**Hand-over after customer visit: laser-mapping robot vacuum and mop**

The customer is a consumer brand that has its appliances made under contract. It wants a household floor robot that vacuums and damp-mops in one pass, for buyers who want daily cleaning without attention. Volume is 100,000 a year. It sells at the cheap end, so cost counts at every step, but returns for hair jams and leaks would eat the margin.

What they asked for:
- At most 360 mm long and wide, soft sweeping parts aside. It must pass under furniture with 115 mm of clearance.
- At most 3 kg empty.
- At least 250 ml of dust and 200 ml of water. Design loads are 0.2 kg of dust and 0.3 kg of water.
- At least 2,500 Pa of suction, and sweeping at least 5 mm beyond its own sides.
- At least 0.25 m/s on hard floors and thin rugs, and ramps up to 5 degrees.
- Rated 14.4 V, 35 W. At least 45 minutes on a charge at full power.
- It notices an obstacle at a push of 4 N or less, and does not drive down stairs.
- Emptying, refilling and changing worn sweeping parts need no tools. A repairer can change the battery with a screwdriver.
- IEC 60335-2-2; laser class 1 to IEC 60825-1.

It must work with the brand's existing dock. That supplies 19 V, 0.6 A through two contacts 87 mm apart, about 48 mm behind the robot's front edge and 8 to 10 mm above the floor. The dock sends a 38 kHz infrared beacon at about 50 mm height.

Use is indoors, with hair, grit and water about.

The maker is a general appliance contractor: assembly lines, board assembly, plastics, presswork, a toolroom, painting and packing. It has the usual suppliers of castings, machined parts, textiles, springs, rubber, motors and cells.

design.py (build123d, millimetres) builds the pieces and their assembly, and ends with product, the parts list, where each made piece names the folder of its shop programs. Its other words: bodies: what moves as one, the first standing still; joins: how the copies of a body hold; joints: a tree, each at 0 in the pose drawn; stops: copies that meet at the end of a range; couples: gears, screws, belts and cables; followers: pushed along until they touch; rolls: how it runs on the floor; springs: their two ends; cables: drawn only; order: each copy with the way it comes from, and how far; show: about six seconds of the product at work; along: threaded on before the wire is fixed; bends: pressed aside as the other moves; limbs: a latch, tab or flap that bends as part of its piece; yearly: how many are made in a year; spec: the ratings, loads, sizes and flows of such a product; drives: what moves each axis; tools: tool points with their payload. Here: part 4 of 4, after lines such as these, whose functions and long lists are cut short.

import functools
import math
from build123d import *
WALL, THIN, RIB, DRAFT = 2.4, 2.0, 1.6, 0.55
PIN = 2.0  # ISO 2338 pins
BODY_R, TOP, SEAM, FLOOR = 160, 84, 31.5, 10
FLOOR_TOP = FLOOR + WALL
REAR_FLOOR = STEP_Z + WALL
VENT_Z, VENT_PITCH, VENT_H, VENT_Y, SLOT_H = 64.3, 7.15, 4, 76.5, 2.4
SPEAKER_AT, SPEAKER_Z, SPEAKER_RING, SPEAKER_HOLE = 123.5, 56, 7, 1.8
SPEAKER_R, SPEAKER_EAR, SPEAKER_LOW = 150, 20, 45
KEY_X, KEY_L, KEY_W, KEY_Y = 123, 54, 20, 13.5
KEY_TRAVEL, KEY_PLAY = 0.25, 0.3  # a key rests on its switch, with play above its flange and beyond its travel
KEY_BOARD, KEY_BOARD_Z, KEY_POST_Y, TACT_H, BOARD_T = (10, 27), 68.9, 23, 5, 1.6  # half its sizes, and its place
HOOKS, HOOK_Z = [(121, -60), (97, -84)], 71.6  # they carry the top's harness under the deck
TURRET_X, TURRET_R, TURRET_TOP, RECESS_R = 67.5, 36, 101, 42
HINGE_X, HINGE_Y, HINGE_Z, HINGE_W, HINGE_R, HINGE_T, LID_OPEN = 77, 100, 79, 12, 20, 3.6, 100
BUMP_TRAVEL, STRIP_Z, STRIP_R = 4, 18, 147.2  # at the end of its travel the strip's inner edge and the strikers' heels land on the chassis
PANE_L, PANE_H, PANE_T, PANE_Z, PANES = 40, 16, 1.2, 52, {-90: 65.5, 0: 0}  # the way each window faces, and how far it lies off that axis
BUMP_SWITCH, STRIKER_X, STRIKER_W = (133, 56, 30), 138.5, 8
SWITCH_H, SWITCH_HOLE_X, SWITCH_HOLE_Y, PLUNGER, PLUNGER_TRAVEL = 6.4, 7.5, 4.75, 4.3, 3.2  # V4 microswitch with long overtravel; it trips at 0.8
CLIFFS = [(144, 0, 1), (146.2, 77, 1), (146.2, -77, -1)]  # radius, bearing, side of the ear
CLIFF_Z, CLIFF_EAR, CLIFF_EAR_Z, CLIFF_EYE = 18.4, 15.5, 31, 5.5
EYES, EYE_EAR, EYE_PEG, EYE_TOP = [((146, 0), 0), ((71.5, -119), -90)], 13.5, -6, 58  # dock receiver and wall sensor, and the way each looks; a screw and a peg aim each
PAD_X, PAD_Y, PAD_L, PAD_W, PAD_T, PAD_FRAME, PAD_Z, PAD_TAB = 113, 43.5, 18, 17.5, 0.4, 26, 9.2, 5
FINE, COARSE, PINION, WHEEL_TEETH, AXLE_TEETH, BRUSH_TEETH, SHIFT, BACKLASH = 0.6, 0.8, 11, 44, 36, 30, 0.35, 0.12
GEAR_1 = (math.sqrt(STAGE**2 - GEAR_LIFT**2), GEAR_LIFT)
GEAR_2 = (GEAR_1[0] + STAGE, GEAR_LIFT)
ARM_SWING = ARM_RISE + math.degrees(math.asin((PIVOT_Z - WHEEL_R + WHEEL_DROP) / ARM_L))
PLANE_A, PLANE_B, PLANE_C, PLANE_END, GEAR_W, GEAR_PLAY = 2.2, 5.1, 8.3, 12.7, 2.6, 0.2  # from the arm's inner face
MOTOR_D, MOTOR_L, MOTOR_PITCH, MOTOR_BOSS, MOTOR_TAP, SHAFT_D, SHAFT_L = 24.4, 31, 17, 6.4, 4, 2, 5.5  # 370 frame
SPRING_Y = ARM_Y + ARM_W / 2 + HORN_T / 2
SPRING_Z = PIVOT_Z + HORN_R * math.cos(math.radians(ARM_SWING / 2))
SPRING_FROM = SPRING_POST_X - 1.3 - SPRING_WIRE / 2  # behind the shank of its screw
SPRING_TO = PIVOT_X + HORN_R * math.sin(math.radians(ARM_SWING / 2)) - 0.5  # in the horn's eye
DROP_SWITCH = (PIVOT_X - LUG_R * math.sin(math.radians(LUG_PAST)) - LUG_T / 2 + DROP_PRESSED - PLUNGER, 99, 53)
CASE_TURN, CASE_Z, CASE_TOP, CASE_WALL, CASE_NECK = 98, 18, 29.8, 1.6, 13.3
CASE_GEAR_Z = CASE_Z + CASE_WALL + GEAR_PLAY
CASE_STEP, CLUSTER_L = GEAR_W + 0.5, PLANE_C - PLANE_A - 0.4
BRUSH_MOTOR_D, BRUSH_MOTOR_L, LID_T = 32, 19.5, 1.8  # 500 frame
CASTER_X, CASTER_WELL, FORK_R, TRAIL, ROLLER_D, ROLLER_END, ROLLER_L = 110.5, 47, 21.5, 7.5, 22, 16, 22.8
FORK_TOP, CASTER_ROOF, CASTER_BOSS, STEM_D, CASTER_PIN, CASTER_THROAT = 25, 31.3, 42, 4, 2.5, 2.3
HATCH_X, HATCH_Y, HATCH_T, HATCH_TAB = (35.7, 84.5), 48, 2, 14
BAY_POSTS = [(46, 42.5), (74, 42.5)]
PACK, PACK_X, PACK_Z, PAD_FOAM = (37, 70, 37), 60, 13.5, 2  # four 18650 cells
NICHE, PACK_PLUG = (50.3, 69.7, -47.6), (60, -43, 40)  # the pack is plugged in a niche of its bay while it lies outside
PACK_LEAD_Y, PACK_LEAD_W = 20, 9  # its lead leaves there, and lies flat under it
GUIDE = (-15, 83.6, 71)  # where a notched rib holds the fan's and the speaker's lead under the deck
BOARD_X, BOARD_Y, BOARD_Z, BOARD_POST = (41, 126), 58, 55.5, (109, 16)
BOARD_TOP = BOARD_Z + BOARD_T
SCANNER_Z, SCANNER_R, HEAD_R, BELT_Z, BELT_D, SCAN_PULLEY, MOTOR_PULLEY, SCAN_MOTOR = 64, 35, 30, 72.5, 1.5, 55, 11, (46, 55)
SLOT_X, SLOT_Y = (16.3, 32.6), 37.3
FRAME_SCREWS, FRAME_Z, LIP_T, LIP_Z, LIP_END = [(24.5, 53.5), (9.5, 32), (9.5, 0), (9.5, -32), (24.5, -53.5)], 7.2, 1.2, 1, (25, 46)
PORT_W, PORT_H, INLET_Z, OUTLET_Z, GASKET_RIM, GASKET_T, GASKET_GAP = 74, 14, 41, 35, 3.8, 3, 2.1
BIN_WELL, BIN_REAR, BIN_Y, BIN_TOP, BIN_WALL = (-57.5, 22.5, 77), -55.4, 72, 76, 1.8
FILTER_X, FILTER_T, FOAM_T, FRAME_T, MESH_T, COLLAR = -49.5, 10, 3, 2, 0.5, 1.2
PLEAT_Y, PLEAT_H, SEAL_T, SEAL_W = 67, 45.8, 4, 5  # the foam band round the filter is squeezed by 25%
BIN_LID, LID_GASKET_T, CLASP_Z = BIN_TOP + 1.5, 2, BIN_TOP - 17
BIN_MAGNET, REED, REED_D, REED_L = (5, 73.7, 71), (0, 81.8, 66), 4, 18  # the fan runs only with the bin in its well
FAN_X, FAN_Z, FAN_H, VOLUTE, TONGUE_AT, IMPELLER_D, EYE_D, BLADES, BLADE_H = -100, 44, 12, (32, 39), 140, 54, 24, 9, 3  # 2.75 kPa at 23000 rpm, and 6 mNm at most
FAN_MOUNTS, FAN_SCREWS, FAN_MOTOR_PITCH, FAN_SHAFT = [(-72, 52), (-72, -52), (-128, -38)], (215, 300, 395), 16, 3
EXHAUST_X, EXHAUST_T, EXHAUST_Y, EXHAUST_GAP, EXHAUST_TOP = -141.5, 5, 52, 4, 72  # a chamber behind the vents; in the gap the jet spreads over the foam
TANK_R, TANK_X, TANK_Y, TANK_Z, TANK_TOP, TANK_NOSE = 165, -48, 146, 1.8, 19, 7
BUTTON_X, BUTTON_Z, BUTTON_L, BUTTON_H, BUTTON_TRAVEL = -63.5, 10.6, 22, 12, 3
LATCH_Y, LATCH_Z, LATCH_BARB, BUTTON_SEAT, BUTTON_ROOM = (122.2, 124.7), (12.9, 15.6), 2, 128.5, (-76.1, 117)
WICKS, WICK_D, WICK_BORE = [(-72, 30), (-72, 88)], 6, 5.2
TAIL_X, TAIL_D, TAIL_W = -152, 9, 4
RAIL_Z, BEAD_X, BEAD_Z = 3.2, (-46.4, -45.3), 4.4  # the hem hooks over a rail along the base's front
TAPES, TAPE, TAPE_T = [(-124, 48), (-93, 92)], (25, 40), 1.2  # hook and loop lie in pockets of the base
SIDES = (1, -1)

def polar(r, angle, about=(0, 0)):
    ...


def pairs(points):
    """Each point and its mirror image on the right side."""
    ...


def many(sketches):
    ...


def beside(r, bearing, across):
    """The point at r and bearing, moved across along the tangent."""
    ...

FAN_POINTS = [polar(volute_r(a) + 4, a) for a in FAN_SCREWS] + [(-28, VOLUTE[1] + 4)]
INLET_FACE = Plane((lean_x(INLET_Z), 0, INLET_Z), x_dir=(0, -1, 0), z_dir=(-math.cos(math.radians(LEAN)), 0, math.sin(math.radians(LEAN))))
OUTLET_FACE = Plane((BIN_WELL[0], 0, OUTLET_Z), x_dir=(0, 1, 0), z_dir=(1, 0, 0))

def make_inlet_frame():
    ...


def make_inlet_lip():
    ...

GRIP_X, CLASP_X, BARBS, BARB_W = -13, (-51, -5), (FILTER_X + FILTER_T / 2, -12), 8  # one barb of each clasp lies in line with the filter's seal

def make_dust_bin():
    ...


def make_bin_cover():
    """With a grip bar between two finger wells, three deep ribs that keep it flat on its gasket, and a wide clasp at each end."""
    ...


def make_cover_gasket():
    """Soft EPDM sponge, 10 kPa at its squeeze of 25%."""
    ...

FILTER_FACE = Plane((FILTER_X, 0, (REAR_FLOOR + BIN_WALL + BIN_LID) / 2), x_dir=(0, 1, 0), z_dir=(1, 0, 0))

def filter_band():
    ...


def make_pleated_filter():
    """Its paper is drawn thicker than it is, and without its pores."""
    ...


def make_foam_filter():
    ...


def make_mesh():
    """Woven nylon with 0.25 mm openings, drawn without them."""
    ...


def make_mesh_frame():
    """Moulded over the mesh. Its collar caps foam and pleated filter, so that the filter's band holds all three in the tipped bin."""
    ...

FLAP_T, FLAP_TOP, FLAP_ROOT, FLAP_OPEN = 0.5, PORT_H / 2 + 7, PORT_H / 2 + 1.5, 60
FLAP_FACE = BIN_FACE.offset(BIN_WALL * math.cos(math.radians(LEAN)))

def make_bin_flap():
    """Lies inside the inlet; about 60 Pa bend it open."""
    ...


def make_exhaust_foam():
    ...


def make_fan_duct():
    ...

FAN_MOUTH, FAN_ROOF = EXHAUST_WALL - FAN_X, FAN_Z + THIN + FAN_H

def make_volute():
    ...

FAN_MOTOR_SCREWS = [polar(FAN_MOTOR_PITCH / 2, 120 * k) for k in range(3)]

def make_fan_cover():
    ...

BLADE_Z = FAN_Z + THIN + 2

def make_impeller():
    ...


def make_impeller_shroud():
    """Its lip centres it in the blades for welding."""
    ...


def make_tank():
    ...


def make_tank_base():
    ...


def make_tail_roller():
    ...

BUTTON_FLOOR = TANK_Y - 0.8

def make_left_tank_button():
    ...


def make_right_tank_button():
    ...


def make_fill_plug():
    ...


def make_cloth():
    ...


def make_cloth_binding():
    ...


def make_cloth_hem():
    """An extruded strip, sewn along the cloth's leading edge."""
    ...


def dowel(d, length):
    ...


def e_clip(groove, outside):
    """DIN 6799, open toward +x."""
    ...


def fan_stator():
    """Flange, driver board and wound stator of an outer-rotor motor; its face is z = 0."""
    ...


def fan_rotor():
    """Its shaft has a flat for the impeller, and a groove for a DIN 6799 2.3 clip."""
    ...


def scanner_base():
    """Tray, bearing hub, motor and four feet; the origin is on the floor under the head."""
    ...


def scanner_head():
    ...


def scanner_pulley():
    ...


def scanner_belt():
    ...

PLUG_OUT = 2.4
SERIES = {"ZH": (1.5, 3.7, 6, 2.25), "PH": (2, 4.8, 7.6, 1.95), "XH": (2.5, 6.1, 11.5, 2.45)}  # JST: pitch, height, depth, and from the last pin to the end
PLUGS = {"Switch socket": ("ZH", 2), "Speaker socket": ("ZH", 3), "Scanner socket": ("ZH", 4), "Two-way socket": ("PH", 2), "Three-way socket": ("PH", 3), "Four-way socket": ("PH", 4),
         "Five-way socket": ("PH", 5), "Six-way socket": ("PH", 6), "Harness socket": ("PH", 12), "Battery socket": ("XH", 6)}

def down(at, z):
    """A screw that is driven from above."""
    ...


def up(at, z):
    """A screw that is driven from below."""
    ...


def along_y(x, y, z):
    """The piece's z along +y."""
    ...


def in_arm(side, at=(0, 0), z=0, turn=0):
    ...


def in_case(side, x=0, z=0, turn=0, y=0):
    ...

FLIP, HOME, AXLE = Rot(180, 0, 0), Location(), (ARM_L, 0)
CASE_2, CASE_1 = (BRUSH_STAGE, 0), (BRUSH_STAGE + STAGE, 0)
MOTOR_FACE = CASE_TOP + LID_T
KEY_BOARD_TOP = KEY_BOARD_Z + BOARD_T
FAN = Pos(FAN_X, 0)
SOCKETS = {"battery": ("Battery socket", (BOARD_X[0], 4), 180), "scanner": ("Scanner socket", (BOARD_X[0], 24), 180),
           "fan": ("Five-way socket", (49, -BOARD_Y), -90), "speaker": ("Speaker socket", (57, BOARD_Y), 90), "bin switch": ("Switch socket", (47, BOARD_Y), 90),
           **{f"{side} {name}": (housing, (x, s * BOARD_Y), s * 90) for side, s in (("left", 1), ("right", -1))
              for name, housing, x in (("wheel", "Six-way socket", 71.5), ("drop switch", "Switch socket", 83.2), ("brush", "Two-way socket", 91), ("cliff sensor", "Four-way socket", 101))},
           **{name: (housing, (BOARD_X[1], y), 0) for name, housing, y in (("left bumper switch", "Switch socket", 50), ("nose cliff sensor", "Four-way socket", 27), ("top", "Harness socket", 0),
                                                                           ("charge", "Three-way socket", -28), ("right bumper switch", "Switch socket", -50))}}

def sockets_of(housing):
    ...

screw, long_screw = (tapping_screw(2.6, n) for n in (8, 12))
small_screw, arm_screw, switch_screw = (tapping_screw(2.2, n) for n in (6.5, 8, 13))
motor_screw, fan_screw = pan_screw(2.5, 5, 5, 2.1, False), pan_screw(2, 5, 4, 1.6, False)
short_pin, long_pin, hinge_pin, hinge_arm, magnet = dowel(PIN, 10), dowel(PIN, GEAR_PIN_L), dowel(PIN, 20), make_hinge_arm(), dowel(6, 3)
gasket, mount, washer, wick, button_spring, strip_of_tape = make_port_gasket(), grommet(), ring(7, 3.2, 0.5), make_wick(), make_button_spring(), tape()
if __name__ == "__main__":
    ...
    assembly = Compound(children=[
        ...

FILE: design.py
        *[down(at, BOARD_TOP) * screw for at in pairs([BOARD_POST])],  # Board screw
        Pos(TURRET_X, 0) * scanner_base(),  # Scanner base-1
        Pos(TURRET_X, 0) * scanner_head(),  # Scanner head-1
        Pos(*polar(*SCAN_MOTOR, (TURRET_X, 0))) * scanner_pulley(),  # Scanner pulley-1
        Pos(TURRET_X, 0, BELT_Z) * scanner_belt(),  # Scanner belt-1
        *[down(at, BOARD_TOP + 2.4) * long_screw for at in pairs(BAY_POSTS)],  # Scanner screw
        HOME * make_inlet_frame(),  # Inlet frame-1
        HOME * make_inlet_lip(),  # Inlet lip-1
        *[up(at, FRAME_Z + 1.2) * screw for at in FRAME_SCREWS],  # Frame screw
        *[face.location * gasket for face in (INLET_FACE, OUTLET_FACE)],  # Port gasket
        HOME * make_dust_bin(),  # Dust bin-1
        along_y(BIN_MAGNET[0], BIN_MAGNET[1] - 1.5, BIN_MAGNET[2]) * magnet,  # Bin magnet-1
        Location((REED[0] - REED_L / 2, *REED[1:]), (0, 90, 0)) * dowel(REED_D, REED_L),  # Bin sensor-1
        HOME * make_bin_cover(),  # Bin cover-1
        Pos(0, 0, BIN_LID - LID_GASKET_T) * make_cover_gasket(),  # Cover gasket-1
        FLAP_FACE.location * make_bin_flap(),  # Bin flap-1
        FILTER_FACE.location * make_pleated_filter(),  # Pleated filter-1
        FILTER_FACE.location * filter_band(),  # Filter band-1
        FILTER_FACE.offset(FILTER_T).location * make_foam_filter(),  # Foam filter-1
        FILTER_FACE.offset(FILTER_T + FOAM_T).location * make_mesh_frame(),  # Mesh frame-1
        FILTER_FACE.offset(FILTER_T + FOAM_T).location * make_mesh(),  # Mesh-1
        FAN * make_fan_duct(),  # Fan duct-1
        FAN * make_volute(),  # Volute-1
        FAN * make_fan_cover(),  # Fan cover-1
        FAN * make_impeller(),  # Impeller-1
        FAN * make_impeller_shroud(),  # Impeller shroud-1
        Pos(FAN_X, 0, FAN_ROOF + THIN) * fan_stator(),  # Fan motor-1
        Pos(FAN_X, 0, FAN_ROOF + THIN) * fan_rotor(),  # Fan motor rotor-1
        Pos(FAN_X, 0, BLADE_Z + 0.32) * e_clip(2.3, 6),  # Fan clip-1
        *[FAN * up(at, FAN_ROOF) * fan_screw for at in FAN_MOTOR_SCREWS],  # Fan motor screw
        *[FAN * down(at, FAN_ROOF + THIN) * small_screw for at in FAN_POINTS],  # Fan cover screw
        *[Pos(*at, FAN_Z) * mount for at in FAN_MOUNTS],  # Fan grommet
        *[Pos(*at, FAN_Z + 3.6) * washer for at in FAN_MOUNTS],  # Fan washer
        *[down(at, FAN_Z + 4.1) * long_screw for at in FAN_MOUNTS],  # Fan mount screw
        Plane.YZ.offset(EXHAUST_X - EXHAUST_T).location * Pos(0, REAR_FLOOR) * make_exhaust_foam(),  # Exhaust foam-1
        HOME * make_tank(),  # Tank-1
        HOME * make_tank_base(),  # Tank base-1
        HOME * make_fill_plug(),  # Fill plug-1
        HOME * make_left_tank_button(),  # Left tank button-1
        HOME * make_right_tank_button(),  # Right tank button-1
        *[along_y(BUTTON_X, y, BUTTON_Z) * button_spring for y in (BUTTON_SEAT, -BUTTON_FLOOR)],  # Button spring
        *[Pos(*at, TANK_Z - 0.3) * wick for at in pairs(WICKS)],  # Wick
        along_y(TAIL_X, 0, TAIL_D / 2) * make_tail_roller(),  # Tail roller-1
        along_y(TAIL_X, -5, TAIL_D / 2) * dowel(PIN, 10),  # Tail pin-1
        *[Pos(*at, TANK_Z + TAPE_T) * strip_of_tape for at in pairs(TAPES)],  # Hook tape
        *[Pos(*at, TANK_Z) * strip_of_tape for at in pairs(TAPES)],  # Loop tape
        HOME * make_cloth(),  # Cloth-1
        HOME * make_cloth_binding(),  # Cloth binding-1
        HOME * make_cloth_hem(),  # Cloth hem-1
    ])


# ================================================================ Product
BLACK, GREY, LIGHT, WHITE = "#232325 plastic", "#2e2e31 plastic", "#77777a plastic", "#ecebe4 plastic"
POM, X, Y, Z = "acetal (POM)", [1, 0, 0], [0, 1, 0], [0, 0, 1]
HANDS = (("left", "Left", 1, 1), ("right", "Right", -1, 2))  # word, name, side, copy number


def made(material, finish, *names, **more):
    return {n: {"folder": n.lower().replace(" ", "_"), "material": material, "finish": finish, **more} for n in names}


def bought(what, *names, **more):
    return {n: {"bought": what, **more} for n in names}


def copies(name, *numbers):
    """Copies 1 to n of a piece, or first to last."""
    return [f"{name}-{k}" for k in range(numbers[0] if len(numbers) > 1 else 1, numbers[-1] + 1)]


def nth(name, n, count):
    """The n-th run of count copies."""
    return copies(name, (n - 1) * count + 1, n * count)


def where(location):
    return list(location.position)


def tapped(d, pitch, points, depth):
    return [{"male": False, "d": d, "pitch": pitch, "from": [*p, 0], "to": [*p, depth]} for p in points]


def put(names, way=None, travel=30, **more):
    return {"put": many(names), **({"from": way, "travel": travel} if way else {}), **more}


def group(name, *steps):
    return {"group": name, "steps": list(steps)}


def hinge(name, on, at, axis, moves=None, **more):
    return {"name": name, "type": "hinge", "on": on, "moves": moves or name, "at": list(at), "axis": axis, **more}


def slide(name, on, at, axis, travel, **more):
    return {"name": name, "type": "slide", "on": on, "moves": name, "at": list(at), "axis": axis, "range": travel, **more}


def geared(follows, drive, ratio, *between):
    return {"follows": follows, "drive": drive, "ratio": ratio, "between": list(between)}


BELOW, REAR = [0, 0, -1], [-1, 0, 0]
MOTOR_THREADS = tapped(2.5, 0.45, [(0, s * MOTOR_PITCH / 2) for s in SIDES], -MOTOR_TAP)
WHEEL_MOTOR = "brushed DC motor 370, 12 V 4200 rpm 5 mNm, with two-channel Hall encoder"
BRUSH_MOTOR = "brushed DC motor 500, 12 V 7000 rpm 1.5 mNm"
FAN_MOTOR = "brushless outer-rotor fan motor 14.4 V 22 W 24000 rpm, ball bearings, driver with speed signal"
SCANNER = "360 degree laser distance scanner 5 V 2 W, class 1, 8 m, with motor, belt, bearing and encoder"
MICROSWITCH, TACT = "subminiature microswitch V4 with long overtravel, 0.8 + 2.4 mm, 0.25 N, 30 V 0.1 A", "tactile switch 6 x 6 x 5, 0.25 mm, 1.6 N"
AMPS = {"ZH": 1, "PH": 2, "XH": 3}

PIECES = {
    **made("ABS", BLACK, "Chassis", "Left wheel cover", "Right wheel cover", "Battery hatch", "Inlet frame", "Bumper strip", "Wheel", "Tank", "Tank base", "Brush case lid", "Fan duct", "Volute", "Fan cover"),
    **made("PC-ABS", BLACK, "Upper shell", "Bumper", "Turret"),
    **made("ABS", GREY, "Front panel", "Lid"),
    **made("PC", GREY, "Key"),  # tinted and translucent: the lamps shine through it
    **made("PC", "#38383c plastic", "Side window", "Front window"),
    **made("PC", "clear", "Dust bin", "Bin cover"),
    **made("PP", LIGHT, "Mesh frame"),
    **made("PP", "#d8d8d8 plastic", "Cloth hem"),
    **made("PET", "#38383c plastic", "Label"),
    **made("PA6-GF30", BLACK, "Left arm inner", "Left arm outer", "Right arm inner", "Right arm outer", "Impeller", "Impeller shroud", "Hinge arm"),
    **made(POM, WHITE, "Motor pinion", "Coarse gear", "Brush shaft"),
    **made("PA6", WHITE, "Fine gear", "Axle gear"),
    **made("PA6", BLACK, "Brush case"),
    **made(POM, BLACK, "Caster fork", "Caster roller", "Tail roller"),
    **made(POM, LIGHT, "Left tank button", "Right tank button"),
    **made("TPE", "#2a2a2c rubber", "Tyre", "Inlet lip"),
    **made("TPE", "#58585a rubber", "Brush hub"),
    **made("silicone", "#8c8c8e rubber", "Fill plug"),
    **made("rubber EPDM", "black rubber", "Bin flap"),
    **made("foam", "#303030 rubber", "Port gasket", "Cover gasket", "Foam filter", "Exhaust foam", "Battery pad"),
    **made("felt", "#e4e2da felt", "Felt washer", "Wick"),
    **made("fabric", "#b4b4b4 fabric", "Cloth"),
    **made("fabric", "#d8d8d8 fabric", "Cloth binding", "Mesh"),
    **made("cold-heading steel C10C", "zinc steel", "Axle", "Caster stem"),
    **made("sintered bronze", "bronze", "Axle bush", "Brush bush"),
    **made("spring steel", "steel", "Wheel spring"),
    **made("stainless steel 304", "stainless steel", "Button spring"),
    **made("stainless spring steel 301", "stainless steel", "Leaf spring", flexible=True),
    **made("brass C260", "nickel", "Charging pad", set=True),
    **made("FR4", "green plastic", "Main board", "Key board"),
    **bought("TAPPING 2.6x8", "Shell screw", "Panel screw", "Leaf screw", "Cliff screw", "Sensor screw", "Speaker screw", "Cover screw", "Hatch screw", "Board screw", "Frame screw", "Spring screw"),
    **bought("TAPPING 2.6x12", "Case screw", "Scanner screw", "Fan mount screw"),
    **bought("TAPPING 2.2x6.5", "Turret screw", "Key board screw", "Strip screw", "Fan cover screw"),
    **bought("TAPPING 2.2x8", "Hinge screw", "Arm screw"),
    **bought("TAPPING 2.2x13", "Switch screw"),
    **bought("ISO7045 M2.5x5", "Wheel motor screw", "Brush motor screw"),  # these and the next with a locking patch
    **bought("ISO7045 M2x5", "Fan motor screw"),
    **{name: {"bought": f"ISO2338 {size}"} for name, size in (("Hinge pin", "2x20"), ("Arm pin", "2x14"), ("Long gear pin", "2x14"), ("Tail pin", "2x10"), ("Short gear pin", "2x10"), ("Caster pin", "2.5x30"))},
    **bought("DIN6799 3.2", "Wheel clip"),
    **bought("DIN6799 2.3", "Fan clip"),
    **bought("ISO7089 M3", "Fan washer"),
    **bought("MAGNET 6x3", "Lid magnet", "Bin magnet"),
    **bought("rubber grommet 4.7 x 7 x 10", "Fan grommet", material="rubber", finish="black rubber", grams=0.4),
    **bought(WHEEL_MOTOR, "Wheel motor", material="steel", finish="zinc steel", grams=57, threads=MOTOR_THREADS),
    **bought(WHEEL_MOTOR, "Wheel motor rotor", material="steel", finish="steel", grams=3),
    **bought(BRUSH_MOTOR, "Brush motor", material="steel", finish="zinc steel", grams=44, threads=MOTOR_THREADS),
    **bought(BRUSH_MOTOR, "Brush motor rotor", material="steel", finish="steel", grams=0.6),
    **bought(FAN_MOTOR, "Fan motor", material="aluminium", finish="aluminium", grams=38, threads=tapped(2, 0.4, FAN_MOTOR_SCREWS, MOTOR_TAP)),
    **bought(FAN_MOTOR, "Fan motor rotor", material="steel", finish="zinc steel", grams=24),
    **bought(SCANNER, "Scanner base", material="ABS", finish=BLACK, grams=110),
    **bought(SCANNER, "Scanner head", material="ABS", finish="#18181a plastic", grams=55),
    **bought(SCANNER, "Scanner pulley", material=POM, finish=WHITE, grams=0.6),
    **bought("round drive belt 1.5 mm", "Scanner belt", material="rubber", finish="black rubber", grams=0.5),
    **bought("lithium-ion pack 4S1P 18650, 14.4 V 2600 mAh, with protection board and thermistor", "Battery", material="steel", finish="#2466c8 plastic", grams=200),
    **bought("Micro-Fit 3.0 panel plug 43020-0600, 2 x 3 ways, 5 A", "Battery connector", material="PA6", finish=BLACK, grams=1.8),
    **bought("Micro-Fit 3.0 receptacle 43025-0600, 2 x 3 ways, 5 A", "Battery plug", material="PA6", finish=BLACK, grams=1.2),
    **bought("reed switch in a 4 x 18 sleeve, normally open, 10 to 15 AT, 30 V 0.1 A", "Bin sensor", material="ABS", finish=BLACK, grams=0.6),
    **bought(MICROSWITCH, "Bumper switch", "Drop switch", material="PA6", finish=BLACK, grams=2),
    **bought(MICROSWITCH, "Bumper switch plunger", "Drop switch plunger", material=POM, finish="#c0281e plastic", grams=0.1),
    **bought(TACT, "Key switch", material="PA6", finish=BLACK, grams=0.2),
    **bought(TACT, "Key switch button", material="PA6", finish=BLACK, grams=0.05),
    **bought("infrared reflex cliff sensor 3.3 V 20 mA", "Cliff sensor", material="PC", finish="#3a3a3e plastic", grams=4),
    **bought("infrared wall distance sensor 3.3 V 20 mA", "Wall sensor", material="PC", finish=BLACK, grams=3),
    **bought("twin 38 kHz infrared receiver 3.3 V 2 mA", "Dock receiver", material="PC", finish=BLACK, grams=3),
    **bought("boxed speaker 8 ohm 1 W", "Speaker", material="ABS", finish=BLACK, grams=12),
    **{housing: {"bought": f"JST {series} connector, {ways} ways, side entry, with its plug, {AMPS[series]} A a way", "material": "PA6", "finish": WHITE, "grams": 0.1 * SERIES[series][0] * ways} for housing, (series, ways) in PLUGS.items()},
    **bought(f"pleated filter H11, {2 * PLEAT_Y} x {PLEAT_H} x {FILTER_T}", "Pleated filter", material="card", finish=WHITE, grams=15),
    **bought("self-adhesive soft EPDM foam tape 4 x 5, 10 kPa at 25%", "Filter band", material="foam", finish="#303030 rubber", grams=0.8),
    **bought("nylon bristle bundle, 0.2 mm filaments", "Bristle tuft", material="PA6", finish="#4c4c4e plastic", grams=0.4, flexible=True),
    **bought("low-profile hook and loop tape 25 mm, 2.4 mm when closed", "Hook tape", "Loop tape", material="fabric", finish="#303030 fabric", grams=0.5),
}

SOCKET_COPIES = {name: f"{housing}-{k + 1}" for housing in PLUGS for k, name in enumerate(n for n in SOCKETS if SOCKETS[n][0] == housing)}
KEY_SOCKET_COPY = f"Four-way socket-{len(sockets_of('Four-way socket')) + 1}"

BODIES = {
    "frame": ["Chassis-1"],
    "bumper": ["Bumper-1", "Bumper strip-1", *copies("Strip screw", 6), "Side window-1", "Front window-1"],
    "lid": ["Lid-1", *copies("Hinge arm", 2), *copies("Hinge screw", 4), "Lid magnet-2"],
    "bin": ["Dust bin-1", "Bin cover-1", "Cover gasket-1", "Bin flap-1", "Pleated filter-1", "Filter band-1", "Foam filter-1", "Mesh frame-1", "Mesh-1", "Bin magnet-1"],
    "caster": ["Caster fork-1", "Caster stem-1", "Caster pin-1"],
    "caster roller": ["Caster roller-1"],
    "scanner": ["Scanner head-1"],
    "scanner motor": ["Scanner pulley-1"],
    "fan": ["Fan motor rotor-1", "Impeller-1", "Impeller shroud-1", "Fan clip-1"],
    "tank": ["Tank-1", "Tank base-1", "Fill plug-1", "Tail pin-1", "Cloth-1", "Cloth binding-1", "Cloth hem-1", *copies("Wick", 4), *copies("Hook tape", 4), *copies("Loop tape", 4), *copies("Button spring", 2)],
    "tail roller": ["Tail roller-1"],
}
JOINS = [
    ["Lid magnet-1", "Upper shell-1", "glue"], ["Lid magnet-2", "Lid-1", "glue"], ["Bin magnet-1", "Dust bin-1", "glue"], ["Bin sensor-1", "Chassis-1", "glue"], ["Label-1", "Chassis-1", "glue"],
    ["Side window-1", "Bumper-1", "glue"], ["Front window-1", "Bumper-1", "glue"],
    *[[p, "Chassis-1", "stake"] for p in copies("Charging pad", 2)],
    *[[s, "Main board-1", "solder"] for s in SOCKET_COPIES.values()],
    *[[s, "Key board-1", "solder"] for s in (KEY_SOCKET_COPY, *copies("Key switch", 2))],
    ["Caster stem-1", "Caster fork-1", "press"], ["Caster pin-1", "Caster fork-1", "snap"],
    ["Battery connector-1", "Chassis-1", "snap"], ["Battery plug-1", "Battery connector-1", "snap"], ["Battery pad-1", "Battery hatch-1", "glue"], ["Port gasket-1", "Chassis-1", "glue"], ["Port gasket-2", "Fan duct-1", "glue"],
    ["Bin cover-1", "Dust bin-1", "snap"],  # it is unclasped to empty the bin and to change the filters
    ["Bin flap-1", "Dust bin-1", "glue"], ["Cover gasket-1", "Bin cover-1", "glue"], ["Filter band-1", "Pleated filter-1", "glue"], ["Mesh frame-1", "Mesh-1", "overmould"],
    ["Fan duct-1", "Volute-1", "weld"], ["Impeller shroud-1", "Impeller-1", "weld"], ["Impeller-1", "Fan motor rotor-1", "press"],
    ["Tank base-1", "Tank-1", "weld"], ["Fill plug-1", "Tank-1", "snap"], ["Tail pin-1", "Tank base-1", "snap"], ["Cloth binding-1", "Cloth-1", "sew"], ["Cloth hem-1", "Cloth-1", "sew"],
    *[[w, "Tank base-1", "press"] for w in copies("Wick", 4)],
    *[[t, "Tank base-1", "glue"] for t in copies("Hook tape", 4)],
    *[[t, "Cloth-1", "sew"] for t in copies("Loop tape", 4)],
]

JOINTS = [
    slide("bumper", "frame", (BODY_R, 0, PANE_Z), REAR, [0, BUMP_TRAVEL]),  # it also shifts sideways and yaws in its V slots, so that the switch on the struck side trips first
    hinge("lid", "frame", (HINGE_X, 0, HINGE_Z), Y, range=[0, LID_OPEN], holds_by="hand"),  # shut, two magnets hold it; open, it leans past its top
    slide("bin", "frame", (GRIP_X, 0, BIN_TOP), Z, [0, 70], comes_out=True, holds_by="hand", after={"lid": LID_OPEN}),  # it is wedged between its two gaskets
    hinge("caster", "frame", (CASTER_X, 0, CASTER_ROOF), Z),
    hinge("caster roller", "caster", (CASTER_X + TRAIL, 0, ROLLER_D / 2), Y),
    hinge("scanner", "frame", (TURRET_X, 0, BELT_Z), Z),
    hinge("scanner motor", "frame", (*polar(*SCAN_MOTOR, (TURRET_X, 0)), BELT_Z), Z),
    hinge("fan", "frame", (FAN_X, 0, FAN_ROOF), Z),
    slide("tank", "frame", (TANK_X, 0, BUTTON_Z), REAR, [0, 130], comes_out=True, after={"left button": BUTTON_TRAVEL, "right button": BUTTON_TRAVEL}),
    hinge("tail roller", "tank", (TAIL_X, 0, TAIL_D / 2), Y),
]
STOPS = [{"joint": "bin", "at": 0, "between": ["Dust bin-1", "Chassis-1"]}] + [{"joint": "bumper", "at": at, "between": ["Bumper-1", "Upper shell-1"]} for at in (0, BUMP_TRAVEL)] + \
    [{"joint": "lid", "at": 0, "between": ["Lid-1", "Upper shell-1"]}, {"joint": "lid", "at": LID_OPEN, "between": ["Hinge arm-1", "Front panel-1"]}]
COUPLES = [{"follows": "scanner motor", "drive": "scanner", "between": ["Scanner pulley-1", "Scanner head-1"], "belt": "Scanner belt-1"}]
DRIVES = [{"joint": "scanner", "by": ["Scanner base-1", "Scanner pulley-1"], "rated": 0.005, "peak": 0.015, "speed": 1800},
          {"joint": "fan", "by": ["Fan motor-1", "Fan motor rotor-1"], "rated": 0.007, "peak": 0.014, "speed": 138000}]
FOLLOWERS, SPRINGS, WHEEL_STEPS, BRUSH_STEPS = [], [], [], []

for word, Name, s, n in HANDS:
    inner, outer, out, inward = f"{Name} arm inner-1", f"{Name} arm outer-1", [0, s, 0], [0, -s, 0]
    arm, (bush_in, bush_out), pins = f"{word} arm", nth("Axle bush", n, 2), nth("Arm pin", n, 2)
    first, second = f"Fine gear-{n + 2}", f"Fine gear-{n + 4}"
    BODIES |= {
        arm: [inner, outer, f"Wheel motor-{n}", bush_in, bush_out, *pins, *nth("Arm screw", n, 3), *nth("Wheel motor screw", n, 2)],
        f"{word} wheel": [f"{piece}-{n}" for piece in ("Wheel", "Tyre", "Axle", "Axle gear", "Wheel clip")],
        f"{word} wheel gear 2": [f"Coarse gear-{n}"],
        f"{word} wheel gear 1": [f"Fine gear-{n}"],
        f"{word} wheel motor": [f"Wheel motor rotor-{n}", f"Motor pinion-{n}"],
        f"{word} brush": [f"Brush shaft-{n}", f"Brush hub-{n}", f"Felt washer-{n}", *nth("Bristle tuft", n, 3)],
        f"{word} brush gear 2": [second],
        f"{word} brush gear 1": [first],
        f"{word} brush motor": [f"Brush motor rotor-{n}", f"Motor pinion-{n + 2}"],
        f"{word} key": [f"Key-{n}"],
        f"{word} key switch": [f"Key switch button-{n}"],
        f"{word} bumper switch": [f"Bumper switch plunger-{n}"],
        f"{word} drop switch": [f"Drop switch plunger-{n}"],
        f"{word} button": [f"{Name} tank button-1"],
    }
    JOINS += [
        [bush_in, inner, "press"], [bush_out, outer, "press"], *[[p, outer, "press"] for p in pins], [f"Tyre-{n}", f"Wheel-{n}", "overmould"],
        [f"Motor pinion-{n}", f"Wheel motor rotor-{n}", "press"], [f"Motor pinion-{n + 2}", f"Brush motor rotor-{n}", "press"],
        [f"Short gear pin-{n}", f"Brush case-{n}", "press"], [f"Long gear pin-{n}", f"Brush case-{n}", "press"], [f"Brush bush-{n}", f"Brush case-{n}", "press"],
        [f"Brush hub-{n}", f"Brush shaft-{n}", "snap"], *[[f"Brush hub-{n}", t, "overmould"] for t in nth("Bristle tuft", n, 3)],
    ]
    JOINTS += [
        hinge(arm, "frame", where(in_arm(s)), [0, -1, 0], range=[0, ARM_SWING], lifted=True),  # the robot's weight holds it on its upper stop
        hinge(f"{word} wheel", arm, where(in_arm(s, AXLE)), Y),
        hinge(f"{word} wheel gear 2", arm, where(in_arm(s, GEAR_2, PLANE_B)), Y),
        hinge(f"{word} wheel gear 1", arm, where(in_arm(s, GEAR_1, PLANE_A)), Y),
        hinge(f"{word} wheel motor", arm, where(in_arm(s)), Y),
        hinge(f"{word} brush", "frame", where(in_case(s, z=CASE_Z)), [0, 0, -s]),
        hinge(f"{word} brush gear 2", "frame", where(in_case(s, CASE_2[0], CASE_GEAR_Z)), [0, 0, -s]),
        hinge(f"{word} brush gear 1", "frame", where(in_case(s, CASE_1[0], CASE_GEAR_Z + CLUSTER_L)), [0, 0, -s]),
        hinge(f"{word} brush motor", "frame", where(in_case(s, CASE_2[0], MOTOR_FACE)), [0, 0, -s]),
        slide(f"{word} key", "frame", (KEY_X, s * KEY_Y, TOP), BELOW, [0, KEY_TRAVEL]),
        slide(f"{word} key switch", "frame", (KEY_X, s * KEY_Y, KEY_BOARD_TOP + 3), BELOW, [0, KEY_TRAVEL]),
        slide(f"{word} bumper switch", "frame", (BUMP_SWITCH[0], s * BUMP_SWITCH[1], BUMP_SWITCH[2] + SWITCH_H / 2), REAR, [0, PLUNGER_TRAVEL]),
        slide(f"{word} drop switch", "frame", (DROP_SWITCH[0], s * DROP_SWITCH[1], DROP_SWITCH[2] + SWITCH_H / 2), REAR, [0, PLUNGER_TRAVEL]),
        slide(f"{word} button", "tank", (BUTTON_X, s * TANK_Y, BUTTON_Z), inward, [0, BUTTON_TRAVEL]),
    ]
    STOPS += [{"joint": arm, "at": 0, "between": [outer, "Chassis-1"]}, {"joint": arm, "at": ARM_SWING, "between": [inner, f"{Name} wheel cover-1"]}]
    COUPLES += [
        geared(f"{word} wheel gear 2", f"{word} wheel", -AXLE_TEETH / PINION, f"Coarse gear-{n}", f"Axle gear-{n}"),
        geared(f"{word} wheel gear 1", f"{word} wheel gear 2", -WHEEL_TEETH / PINION, f"Fine gear-{n}", f"Coarse gear-{n}"),
        geared(f"{word} wheel motor", f"{word} wheel gear 1", -WHEEL_TEETH / PINION, f"Motor pinion-{n}", f"Fine gear-{n}"),
        geared(f"{word} brush gear 2", f"{word} brush", -BRUSH_TEETH / PINION, second, f"Brush shaft-{n}"),
        geared(f"{word} brush gear 1", f"{word} brush gear 2", -WHEEL_TEETH / PINION, first, second),
        geared(f"{word} brush motor", f"{word} brush gear 1", -WHEEL_TEETH / PINION, f"Motor pinion-{n + 2}", first),
    ]
    DRIVES += [  # greased spur gears of 52.4 : 1 and 43.6 : 1, at 78% efficiency
        {"joint": f"{word} wheel", "by": [f"Wheel motor-{n}", f"Wheel motor rotor-{n}"], "rated": 0.2, "peak": 0.7, "speed": 480},
        {"joint": f"{word} brush", "by": [f"Brush motor-{n}", f"Brush motor rotor-{n}"], "rated": 0.05, "peak": 0.15, "speed": 960},
    ]
    FOLLOWERS += [
        {"joint": f"{word} key switch", "between": [f"Key switch button-{n}", f"Key-{n}"], "toward": -1},
        {"joint": f"{word} bumper switch", "between": [f"Bumper switch plunger-{n}", "Bumper-1"], "toward": -1},
        {"joint": f"{word} drop switch", "between": [f"Drop switch plunger-{n}", inner], "toward": -1},
    ]
    SPRINGS += [
        {"copy": f"Wheel spring-{n}", "from": ["frame", [SPRING_FROM, s * SPRING_Y, SPRING_Z]], "to": [arm, [SPRING_TO, s * SPRING_Y, SPRING_Z]]},
        {"copy": f"Button spring-{n}", "from": ["tank", [BUTTON_X, s * BUTTON_SEAT, BUTTON_Z]], "to": [f"{word} button", [BUTTON_X, s * BUTTON_FLOOR, BUTTON_Z]]},
    ]
    WHEEL_STEPS += [
        group(f"{word} wheel", put(f"Wheel-{n}"), put(f"Tyre-{n}", in_place="poured")),  # it is injected over the wheel
        group(f"{word} motor half", put(inner), put(bush_in, out), put([f"Wheel motor-{n}", f"Wheel motor rotor-{n}"], inward, 45), put(nth("Wheel motor screw", n, 2), out), put(f"Motor pinion-{n}", out)),
        group(f"{word} module", put(outer), put([bush_out, *pins], inward), put(f"Axle-{n}", inward), put(f"Axle gear-{n}", inward, 45), put(f"Coarse gear-{n}", inward), put(f"Fine gear-{n}", inward),
              put(f"@{word} motor half", inward, 45), put(nth("Arm screw", n, 3), out), put(f"@{word} wheel", inward), put(f"Wheel clip-{n}", list(in_arm(s, AXLE, 0, 180).x_axis.direction * -1), 8)),
        put(f"@{word} module", BELOW, 75), put(f"{Name} wheel cover-1", BELOW), put(copies("Cover screw", 6)[n - 1::2], BELOW),
        put(f"Wheel spring-{n}", Z), put(f"Spring screw-{n}", Z),
        put([f"Drop switch-{n}", f"Drop switch plunger-{n}"], Z), put(f"Switch screw-{n + 2}", Z),
    ]
    BRUSH_STEPS += [
        group(f"{word} brush motor", put(f"Brush case lid-{n}"), put([f"Brush motor-{n}", f"Brush motor rotor-{n}"], Z), put(nth("Brush motor screw", n, 2), BELOW), put(f"Motor pinion-{n + 2}", BELOW)),
        put(f"Brush case-{n}", Z, 60), put([f"Brush bush-{n}", f"Short gear pin-{n}", f"Long gear pin-{n}"], Z), put(f"Brush shaft-{n}", Z), put(second, Z), put(first, Z),
        put(f"@{word} brush motor", Z, 40), put(nth("Case screw", n, 3), Z),
        group(f"{word} brush", put(f"Brush hub-{n}"), put(nth("Bristle tuft", n, 3), in_place="poured")),  # they lie in the mould, and the hub is injected round them
    ]

ROBOT_STEPS = [
    put("Chassis-1"), put(copies("Charging pad", 2), BELOW), put("Label-1", BELOW), put("Battery connector-1", Z, 45), put("Bin sensor-1", Z), put("Speaker-1", Z), put(copies("Speaker screw", 2), Z),
    group("roller", put("Caster roller-1"), put("Caster pin-1", Y, 35)),
    group("caster", put("Caster fork-1"), put("@roller", BELOW)), put("@caster", BELOW, 35), put("Caster stem-1", Z),
    put(copies("Cliff sensor", 3), Z), put(copies("Cliff screw", 3), Z),
    *[put([f"Bumper switch-{n}", f"Bumper switch plunger-{n}"], Z) for n in (1, 2)], put(copies("Switch screw", 2), Z),
    put(copies("Leaf spring", 2), Z), put(copies("Leaf screw", 2), Z),
    *BRUSH_STEPS, *WHEEL_STEPS,
    put("Port gasket-1", list(INLET_FACE.z_dir), 15),
    group("impeller", put("Impeller-1"), put("Impeller shroud-1", BELOW)),
    group("fan head", put("Fan cover-1"), put(["Fan motor-1", "Fan motor rotor-1"], Z), put(copies("Fan motor screw", 3), BELOW), put("@impeller", BELOW), put("Fan clip-1", path=[[-5.5, 0, 0], [0, 0, -15]])),
    group("fan", put("Volute-1"), put("Fan duct-1", BELOW), put("Port gasket-2", X), put(copies("Fan grommet", 3), Z), put("@fan head", Z), put(copies("Fan cover screw", 4), Z)),
    put("@fan", Z, 60), put(copies("Fan washer", 3), Z), put(copies("Fan mount screw", 3), Z), put("Exhaust foam-1", Z, 55),
    group("main board", put("Main board-1"), put(list(SOCKET_COPIES.values()), Z)), put("@main board", Z), put(copies("Board screw", 2), Z),  # each socket is drawn with its plug, which comes later with its lead
    group("scanner", put(["Scanner base-1", "Scanner head-1", "Scanner pulley-1"]), put("Scanner belt-1", in_place="wound")), put("@scanner", Z), put(copies("Scanner screw", 4), Z),  # its belt comes stretched over the pulleys
    group("mesh", put("Mesh frame-1"), put("Mesh-1", REAR)),  # it lies in the mould, and the frame is injected on it
    group("filter", put("Pleated filter-1"), put("Filter band-1", in_place="wound"), put("Foam filter-1", X), put("@mesh", X)), group("bin cover", put("Bin cover-1"), put("Cover gasket-1", BELOW)),
    group("bin", put("Dust bin-1"), put("Bin magnet-1", BELOW, 55), put("Bin flap-1", list(INLET_FACE.z_dir), 10), put("@filter", Z, 55), put("@bin cover", Z)),
    put("@bin", Z, 60),
    group("key board", put("Key board-1"), *[put([f"Key switch-{n}", f"Key switch button-{n}"], Z) for n in (1, 2)], put(KEY_SOCKET_COPY, Z)),
    group("bumper", put("Bumper-1"), put("Side window-1", [0, -1, 0]), put("Front window-1", X)),
    group("lid", put("Lid-1"), put("Lid magnet-2", BELOW), put(copies("Hinge arm", 2), BELOW), put(copies("Hinge screw", 4), BELOW), put(copies("Hinge pin", 2), Y, 25)),
    group("top", put("Upper shell-1"), put("Lid magnet-1", Z), put("@key board", BELOW), put(copies("Key board screw", 2), BELOW),
          put("Turret-1", Z), put(copies("Turret screw", 4), Z), put("@bumper", Z, 70), put(["Dock receiver-1", "Wall sensor-1"], BELOW, 45), put(copies("Sensor screw", 2), BELOW),
          put("@lid", Z), put("Key-1", Z), put("Key-2", Z), put("Front panel-1", Z), put(copies("Panel screw", 6), BELOW)),
    put("@top", Z, 85), put(copies("Shell screw", 10), BELOW, 65),
    put("Bumper strip-1", BELOW), put(copies("Strip screw", 6), BELOW),
    put("Battery plug-1", BELOW, 45), put("Battery-1", BELOW, 45),
    group("hatch", put("Battery hatch-1"), put("Battery pad-1", Z)),
    put("@hatch", turn={"at": [PACK_X, HATCH_Y, FLOOR], "axis": X, "angle": 8}, path=[[0, -2.8, -0.4], [0, 0, -30]]), put(copies("Hatch screw", 2), BELOW),
    put("Inlet lip-1", BELOW), put("Inlet frame-1", BELOW), put(copies("Frame screw", 5), BELOW),
    put(copies("Felt washer", 2), BELOW), put("@left brush", BELOW), put("@right brush", BELOW),
]
ORDER = [
    group("robot", *ROBOT_STEPS),
    group("tail roller", put("Tail roller-1"), put("Tail pin-1", Y, 15)),
    group("cloth", put("Cloth-1"), put("Cloth binding-1", Z), put("Cloth hem-1", Z), put([*copies("Loop tape", 4), *copies("Hook tape", 4)], Z)),
    *[group(f"{word} button", put(f"{Name} tank button-1"), put(f"Button spring-{n}", [0, -s, 0], 12)) for word, Name, s, n in HANDS],
    put("Tank-1"), put("@left button", BELOW), put("@right button", BELOW), put("Tank base-1", BELOW), put(copies("Wick", 4), BELOW), put("@tail roller", BELOW), put("Fill plug-1", Z),
    put("@cloth", turn={"at": [BEAD_X[1], 0, TANK_Z], "axis": Y, "angle": -4.5}, path=[[0, 2 * TANK_Y, 0]]),  # the hem slides along the rail, then the tapes are pressed home
    put("@robot", X, 130, aside={f"{Name} tank button-1": [0, -s * BUTTON_TRAVEL, 0] for _, Name, s, _ in HANDS}),
]


def bundle(d, colours, points, out, heading, across, pin=None, pitch=2, body="frame"):
    """Wires in two rows along points, from heading out to their end on a body. With pin they start in one row, that many ways off a plug's middle."""
    points, colours, across, wires = [Vector(p) for p in points], colours.split(), [Vector(across)], []
    headings = [Vector(out), *((b - a).normalized() for a, b in zip(points, points[2:])), Vector(heading).normalized()]
    for ahead in headings[1:]:
        across.append((across[-1] - ahead * across[-1].dot(ahead)).normalized())
    for k, colour in enumerate(colours):
        column, row = (k // 2 - (len(colours) - 2) / 4, k % 2 - 0.5) if colours[1:] else (0, 0)
        line = [at + (u * column + ahead.cross(u) * row) * d for at, ahead, u in zip(points, headings, across)]
        start = line[0] if pin is None else points[0] + across[0] * (pin + k - (len(colours) - 1) / 2) * pitch
        through = [["frame", list(start), list(headings[0])], *(["frame", list(at)] for at in line[1:-1]), [body, list(line[-1]), list(headings[-1])]]
        wires.append({"d": d, "finish": f"{colour} rubber", "through": through})
    return wires


def lead(name, d, colours, way, end, heading, side=1, pin=0, body="frame"):
    """A bundle from that socket of the main board. side -1 mirrors way and end."""
    housing, mouth, bearing = SOCKETS[name]
    pitch, height, *_ = SERIES[PLUGS[housing][0]]
    flip = lambda p: (p[0], side * p[1], p[2])
    points = [(*polar(PLUG_OUT, bearing, mouth), BOARD_TOP + height / 2), *map(flip, [*way, end])]
    return bundle(d, colours, points, polar(1, bearing), flip(heading), polar(1, bearing + 90 * side), pin, pitch, body)


def service_loop(lane):
    """One of the three lanes of the top's harness, counted outward: over the board's corner and round into the first hook."""
    (x, y), g = HOOKS[0], 2.3 * lane
    return [(135 + g, -8 + 7 * lane, 61), (134 + g, -21, 64), (121, -30 - g, 66), (108 + g, -37 - g / 2, 66), (101 + g, -51, 66), (101 + g, -68, 66.5), (110, -77 + g, 68.5), (x - 1 - g, y - 10, 72), (x - g, y, HOOK_Z + 1.6)]


# Supply rails
#   DOCK      19 V 0.6 A through the two pads and a diode. It feeds the MAX1873 charger, which holds 0.6 A and 16.8 V without the controller, and the converters
#   VBAT      14.4 V, 5 A fuse, 2.4 A running and 3.7 A with both wheels stalled, from the pack by two or more ways of the plug for each pole
#   SWITCHED  VBAT behind a latch that the power key sets and the controller holds or drops; switched off, the pack gives about 10 uA
#   VMOT      VBAT behind a switch that the controller opens on the power key, a drop switch, a missing bin or its watchdog; the 12 V motors are pulsed from it
#   +5V       1.3 A, stepped down from SWITCHED or DOCK: scanner, amplifier;  +3V3  0.8 A, stepped down from +5V: controller, map computer, sensors
# Loads: driver or input, and lead
#   wheel motors, limited to 0.85 A, and encoders: two DRV8870 bridges (which also brake), timer inputs; PH 6-way leads, both wired alike
#   brush motors 0.2 A: low-side transistors with flyback diodes, and a shunt each to an analogue input; the controller stops a brush that draws 0.4 A for 0.5 s; PH 2-way leads
#   fan 1.3 A: its own driver on VMOT, with PWM and speed signal, by which the controller holds it to 23000 rpm; PH 5-way lead
#   scanner 0.4 A: +5V, motor PWM, and a serial line to the map computer; ZH 4-way lead
#   cliff sensors: +3V3 and analogue inputs; PH 4-way leads
#   keys and their lamps, dock receivers, wall sensor: one harness under the top, with a PH 12-way plug
#   bumper, drop and bin switches: inputs with pull-ups; ZH 2-way leads;  speaker: PAM8302 amplifier; ZH 3-way lead
WIRE, SIGNAL, SENSOR = 1.2, 0.9, "red yellow white black"  # AWG 24 and 28
PACK_WIRES = "red red yellow black black black"
PAD_END, SWITCH_TAG = (PAD_X + PAD_L / 2 - 1.5, PAD_Y, FLOOR_TOP + PAD_T), (11.5, 4.2)
PACK_WAY = [(PACK_LEAD_Y, PACK_Z), *((y, PACK_Z - 0.75) for y in (PACK_LEAD_Y - 5, 0, -20, -32)), *(polar(6, a, (PACK_PLUG[1] + 6, PACK_Z + 5.25)) for a in (270, 225, 180)), (PACK_PLUG[1], PACK_PLUG[2] - 18)]
CABLES = [  # the top's harness has a loop of 130 mm, so that its one plug goes in with the top raised
    *[wire for k, colour in enumerate(PACK_WIRES.split()) for wire in bundle(WIRE, colour, [(PACK_X + (k - 2.5) * WIRE, y, z) for y, z in PACK_WAY], (0, -1, -0.25), Z, X)],
    *lead("battery", WIRE, PACK_WIRES, [(30, -2, 60), (28, -12, 60), (30, -28, 57), (36, -43, 53), (45, -50, 51), (54, -47, 52)], (*PACK_PLUG[:2], PACK_PLUG[2] + 7), (0.3, 0.2, -1)),
    *lead("scanner", SIGNAL, SENSOR, [(30, 21, 61), (27, 13, 65)], (*polar(SCANNER_R, 170, (TURRET_X, 0)), SCANNER_Z + 3), (0.9, -0.4, 0.1)),
    *lead("fan", WIRE, "red blue yellow black", [(44, 76, 63), (33, 86, 68), (19, 90, 72), (3, 85, 72), GUIDE, (-33, 83, 68), (-55, 81, 65), (-77, 66, 65), (-95, 40, 64)], (FAN_X, 17.5, FAN_ROOF + THIN + 3.5), (0, -1, 0), -1, 0.5),
    *lead("top", SIGNAL, "yellow white green black", [*service_loop(-1), (126, -46, 73), (134, -32, 73), (140, -17, 73), (141, -6, 73)], (KEY_X + KEY_BOARD[0] + PLUG_OUT, 0, KEY_BOARD_TOP + SERIES["PH"][1] / 2), (-1, 0.3, 0), pin=-4),
    *lead("top", SIGNAL, SENSOR, [*service_loop(0), (123, -46, 72), (131, -32, 70), (138, -25, 63), (139, -15, 55)], (EYES[0][0][0] - 3.5, -7, PANE_Z), (1, 1.3, 0)),
    *lead("top", SIGNAL, SENSOR, [*service_loop(1), (115, -51, 73), (106, -50, 73), (99, -60, 73), (*HOOKS[1], HOOK_Z + 1.6), (100, -94, 68), (96, -101, 58), (81, -104, 53)], (*polar(-3.5, EYES[1][1], EYES[1][0]), PANE_Z), (0, -1, 0), pin=4),
    *lead("nose cliff sensor", SIGNAL, SENSOR, [(137, 24, 56), (141, 17, 48), (144, 9, 41)], (CLIFFS[0][0], 6, CLIFF_EAR_Z + THIN), BELOW),
    *lead("charge", WIRE, "red", [(136, -24, 55), (136, -16, 47), (127, 0, 40), (120, 22, 36), (120, 39, 24)], PAD_END, BELOW, pin=1),
    *lead("charge", WIRE, "black", [(136, 30, 54), (133, 32, 43), (123, 36, 31), (120, 42, 22)], PAD_END, BELOW, -1, 1),
    *lead("speaker", SIGNAL, "red black", [(52, 74, 64), (37, 86, 70), (17, 90, 73), (0, 85, 72), GUIDE, (-45, 84, 70), (-62, 88, 66), (-77, 99, 58)], (*beside(SPEAKER_R - 4, SPEAKER_AT, 9), SPEAKER_Z), (*polar(1, SPEAKER_AT), 0), pin=0.5),
    *lead("bin switch", SIGNAL, "white black", [(44, 69, 61), (35, 77, 64), (26, 80.2, 66), (17, 80.1, 66)], (REED[0] + REED_L / 2, REED[1] - 0.8, REED[2]), (-1, 0.1, 0)),
]
for word, _, s, _ in HANDS:
    bump_tag = lambda y: (BUMP_SWITCH[0] - SWITCH_TAG[0], BUMP_SWITCH[1] + y, BUMP_SWITCH[2] + SWITCH_TAG[1])
    drop_tag = lambda y: (DROP_SWITCH[0] - SWITCH_TAG[0], DROP_SWITCH[1] + y, DROP_SWITCH[2] + SWITCH_TAG[1])
    motor_tag = lambda x: where(in_case(1, CASE_2[0] + x, MOTOR_FACE + BRUSH_MOTOR_L + 2.5))
    by_pin = lambda colours: " ".join(colours.split()[::s])  # the ways of the right leads are mirrored, their plugs are not
    CABLES += [
        *lead(f"{word} wheel", SIGNAL, by_pin("red white black yellow green blue"), [(68, 71, 59), (58, 77, 57), (48, 77, 50)], where(in_arm(1, (0, 10.5), -MOTOR_L - 4.7)), BELOW, s, body=f"{word} arm"),
        *lead(f"{word} cliff sensor", SIGNAL, by_pin(SENSOR), [(101, 72, 59), (103, 88, 56), (97, 106, 49), (82, 120, 42), (65, 133, 36), (53, 138, 30)], (*beside(*CLIFFS[1][:2], -11), 28), (*polar(1, CLIFFS[1][1] + 90), 0), s),
        *lead(f"{word} brush", WIRE, "red", [(90, 67, 60), (89, 71, 58)], motor_tag(10), BELOW, s, 0.5),
        *lead(f"{word} brush", WIRE, "black", [(92, 74, 61), (92, 87, 60)], motor_tag(-10), BELOW, s, -0.5),
        *lead(f"{word} drop switch", SIGNAL, "white", [(80, 71, 61), (66, 83, 63), (48, 88, 65), (33, 91, 65)], drop_tag(-8), BELOW, s, 0.5),
        *lead(f"{word} drop switch", SIGNAL, "black", [(82, 73, 61), (67, 86, 62), (49, 93, 64), (34, 98, 65)], drop_tag(0), BELOW, s, -0.5),
        *lead(f"{word} bumper switch", SIGNAL, "white", [(132, 49, 56), (131, 49, 48), (123, 48, 41)], bump_tag(-8), BELOW, s, -0.5),
        *lead(f"{word} bumper switch", SIGNAL, "black", [(132, 51, 56), (131, 53, 49), (123, 56, 41)], bump_tag(0), BELOW, s, 0.5),
    ]

product = {
    "name": "Laser robot vacuum and mop",
    "yearly": 100000,
    "pieces": PIECES, "bodies": BODIES, "joins": JOINS, "joints": JOINTS, "stops": STOPS, "couples": COUPLES, "followers": FOLLOWERS, "springs": SPRINGS, "drives": DRIVES,
    "limbs": [{"name": "flap", "of": "Bin flap-1", "box": [[-PORT_W, -PORT_H, -1], [PORT_W, FLAP_ROOT, FLAP_T + 1]], "at": list(FLAP_FACE.from_local_coords((0, FLAP_ROOT, FLAP_T / 2))), "axis": Y, "range": [0, FLAP_OPEN]}],
    "bends": [[leaf, "Bumper-1"] for leaf in copies("Leaf spring", 2)],
    "rolls": {"along": X, "wheels": [["left wheel", "Tyre-1"], ["right wheel", "Tyre-2"], ["caster roller", "Caster roller-1"], ["tail roller", "Tail roller-1"]]},
    "cables": CABLES,
    "order": ORDER,
    "show": [
        {"move": {"scanner": 720, "fan": 1440, "flap": FLAP_OPEN, "left brush": 360, "right brush": 360}, "seconds": 1, "steady": True},
        {"move": {"roll": 300, "scanner": 2520, "fan": 5040, "left brush": 1440, "right brush": 1440}, "seconds": 2.2, "steady": True},
        {"move": {"bumper": BUMP_TRAVEL}, "seconds": 0.3},
        {"move": {"bumper": 0, "caster": 180, "roll": 200, "scanner": 3240, "left brush": 1800, "right brush": 1800}, "seconds": 0.9},
        {"move": {"flap": 0, "lid": LID_OPEN}, "seconds": 1},
        {"move": {"bin": 60}, "seconds": 0.8},
    ],
    "tools": [{"on": "Dust bin-1", "at": [GRIP_X, 0, OUTLET_Z], "payload_kg": 0.2}, {"on": "Tank-1", "at": [FAN_X, 0, BUTTON_Z], "payload_kg": 0.3}],  # dust and water
    "spec": {"size": [None, 2 * BODY_R, TURRET_TOP], "grams": 2700,
             "volts": 14.4, "watts": 35,
             "flows": [{"of": "air", "in": [sum(SLOT_X) / 2, 0, FLOOR + 2], "out": [-BODY_R + 1, 0, VENT_Z - 2 * VENT_PITCH], "open": {"flap": FLAP_OPEN}, "shut": {"flap": 0}}]},
}
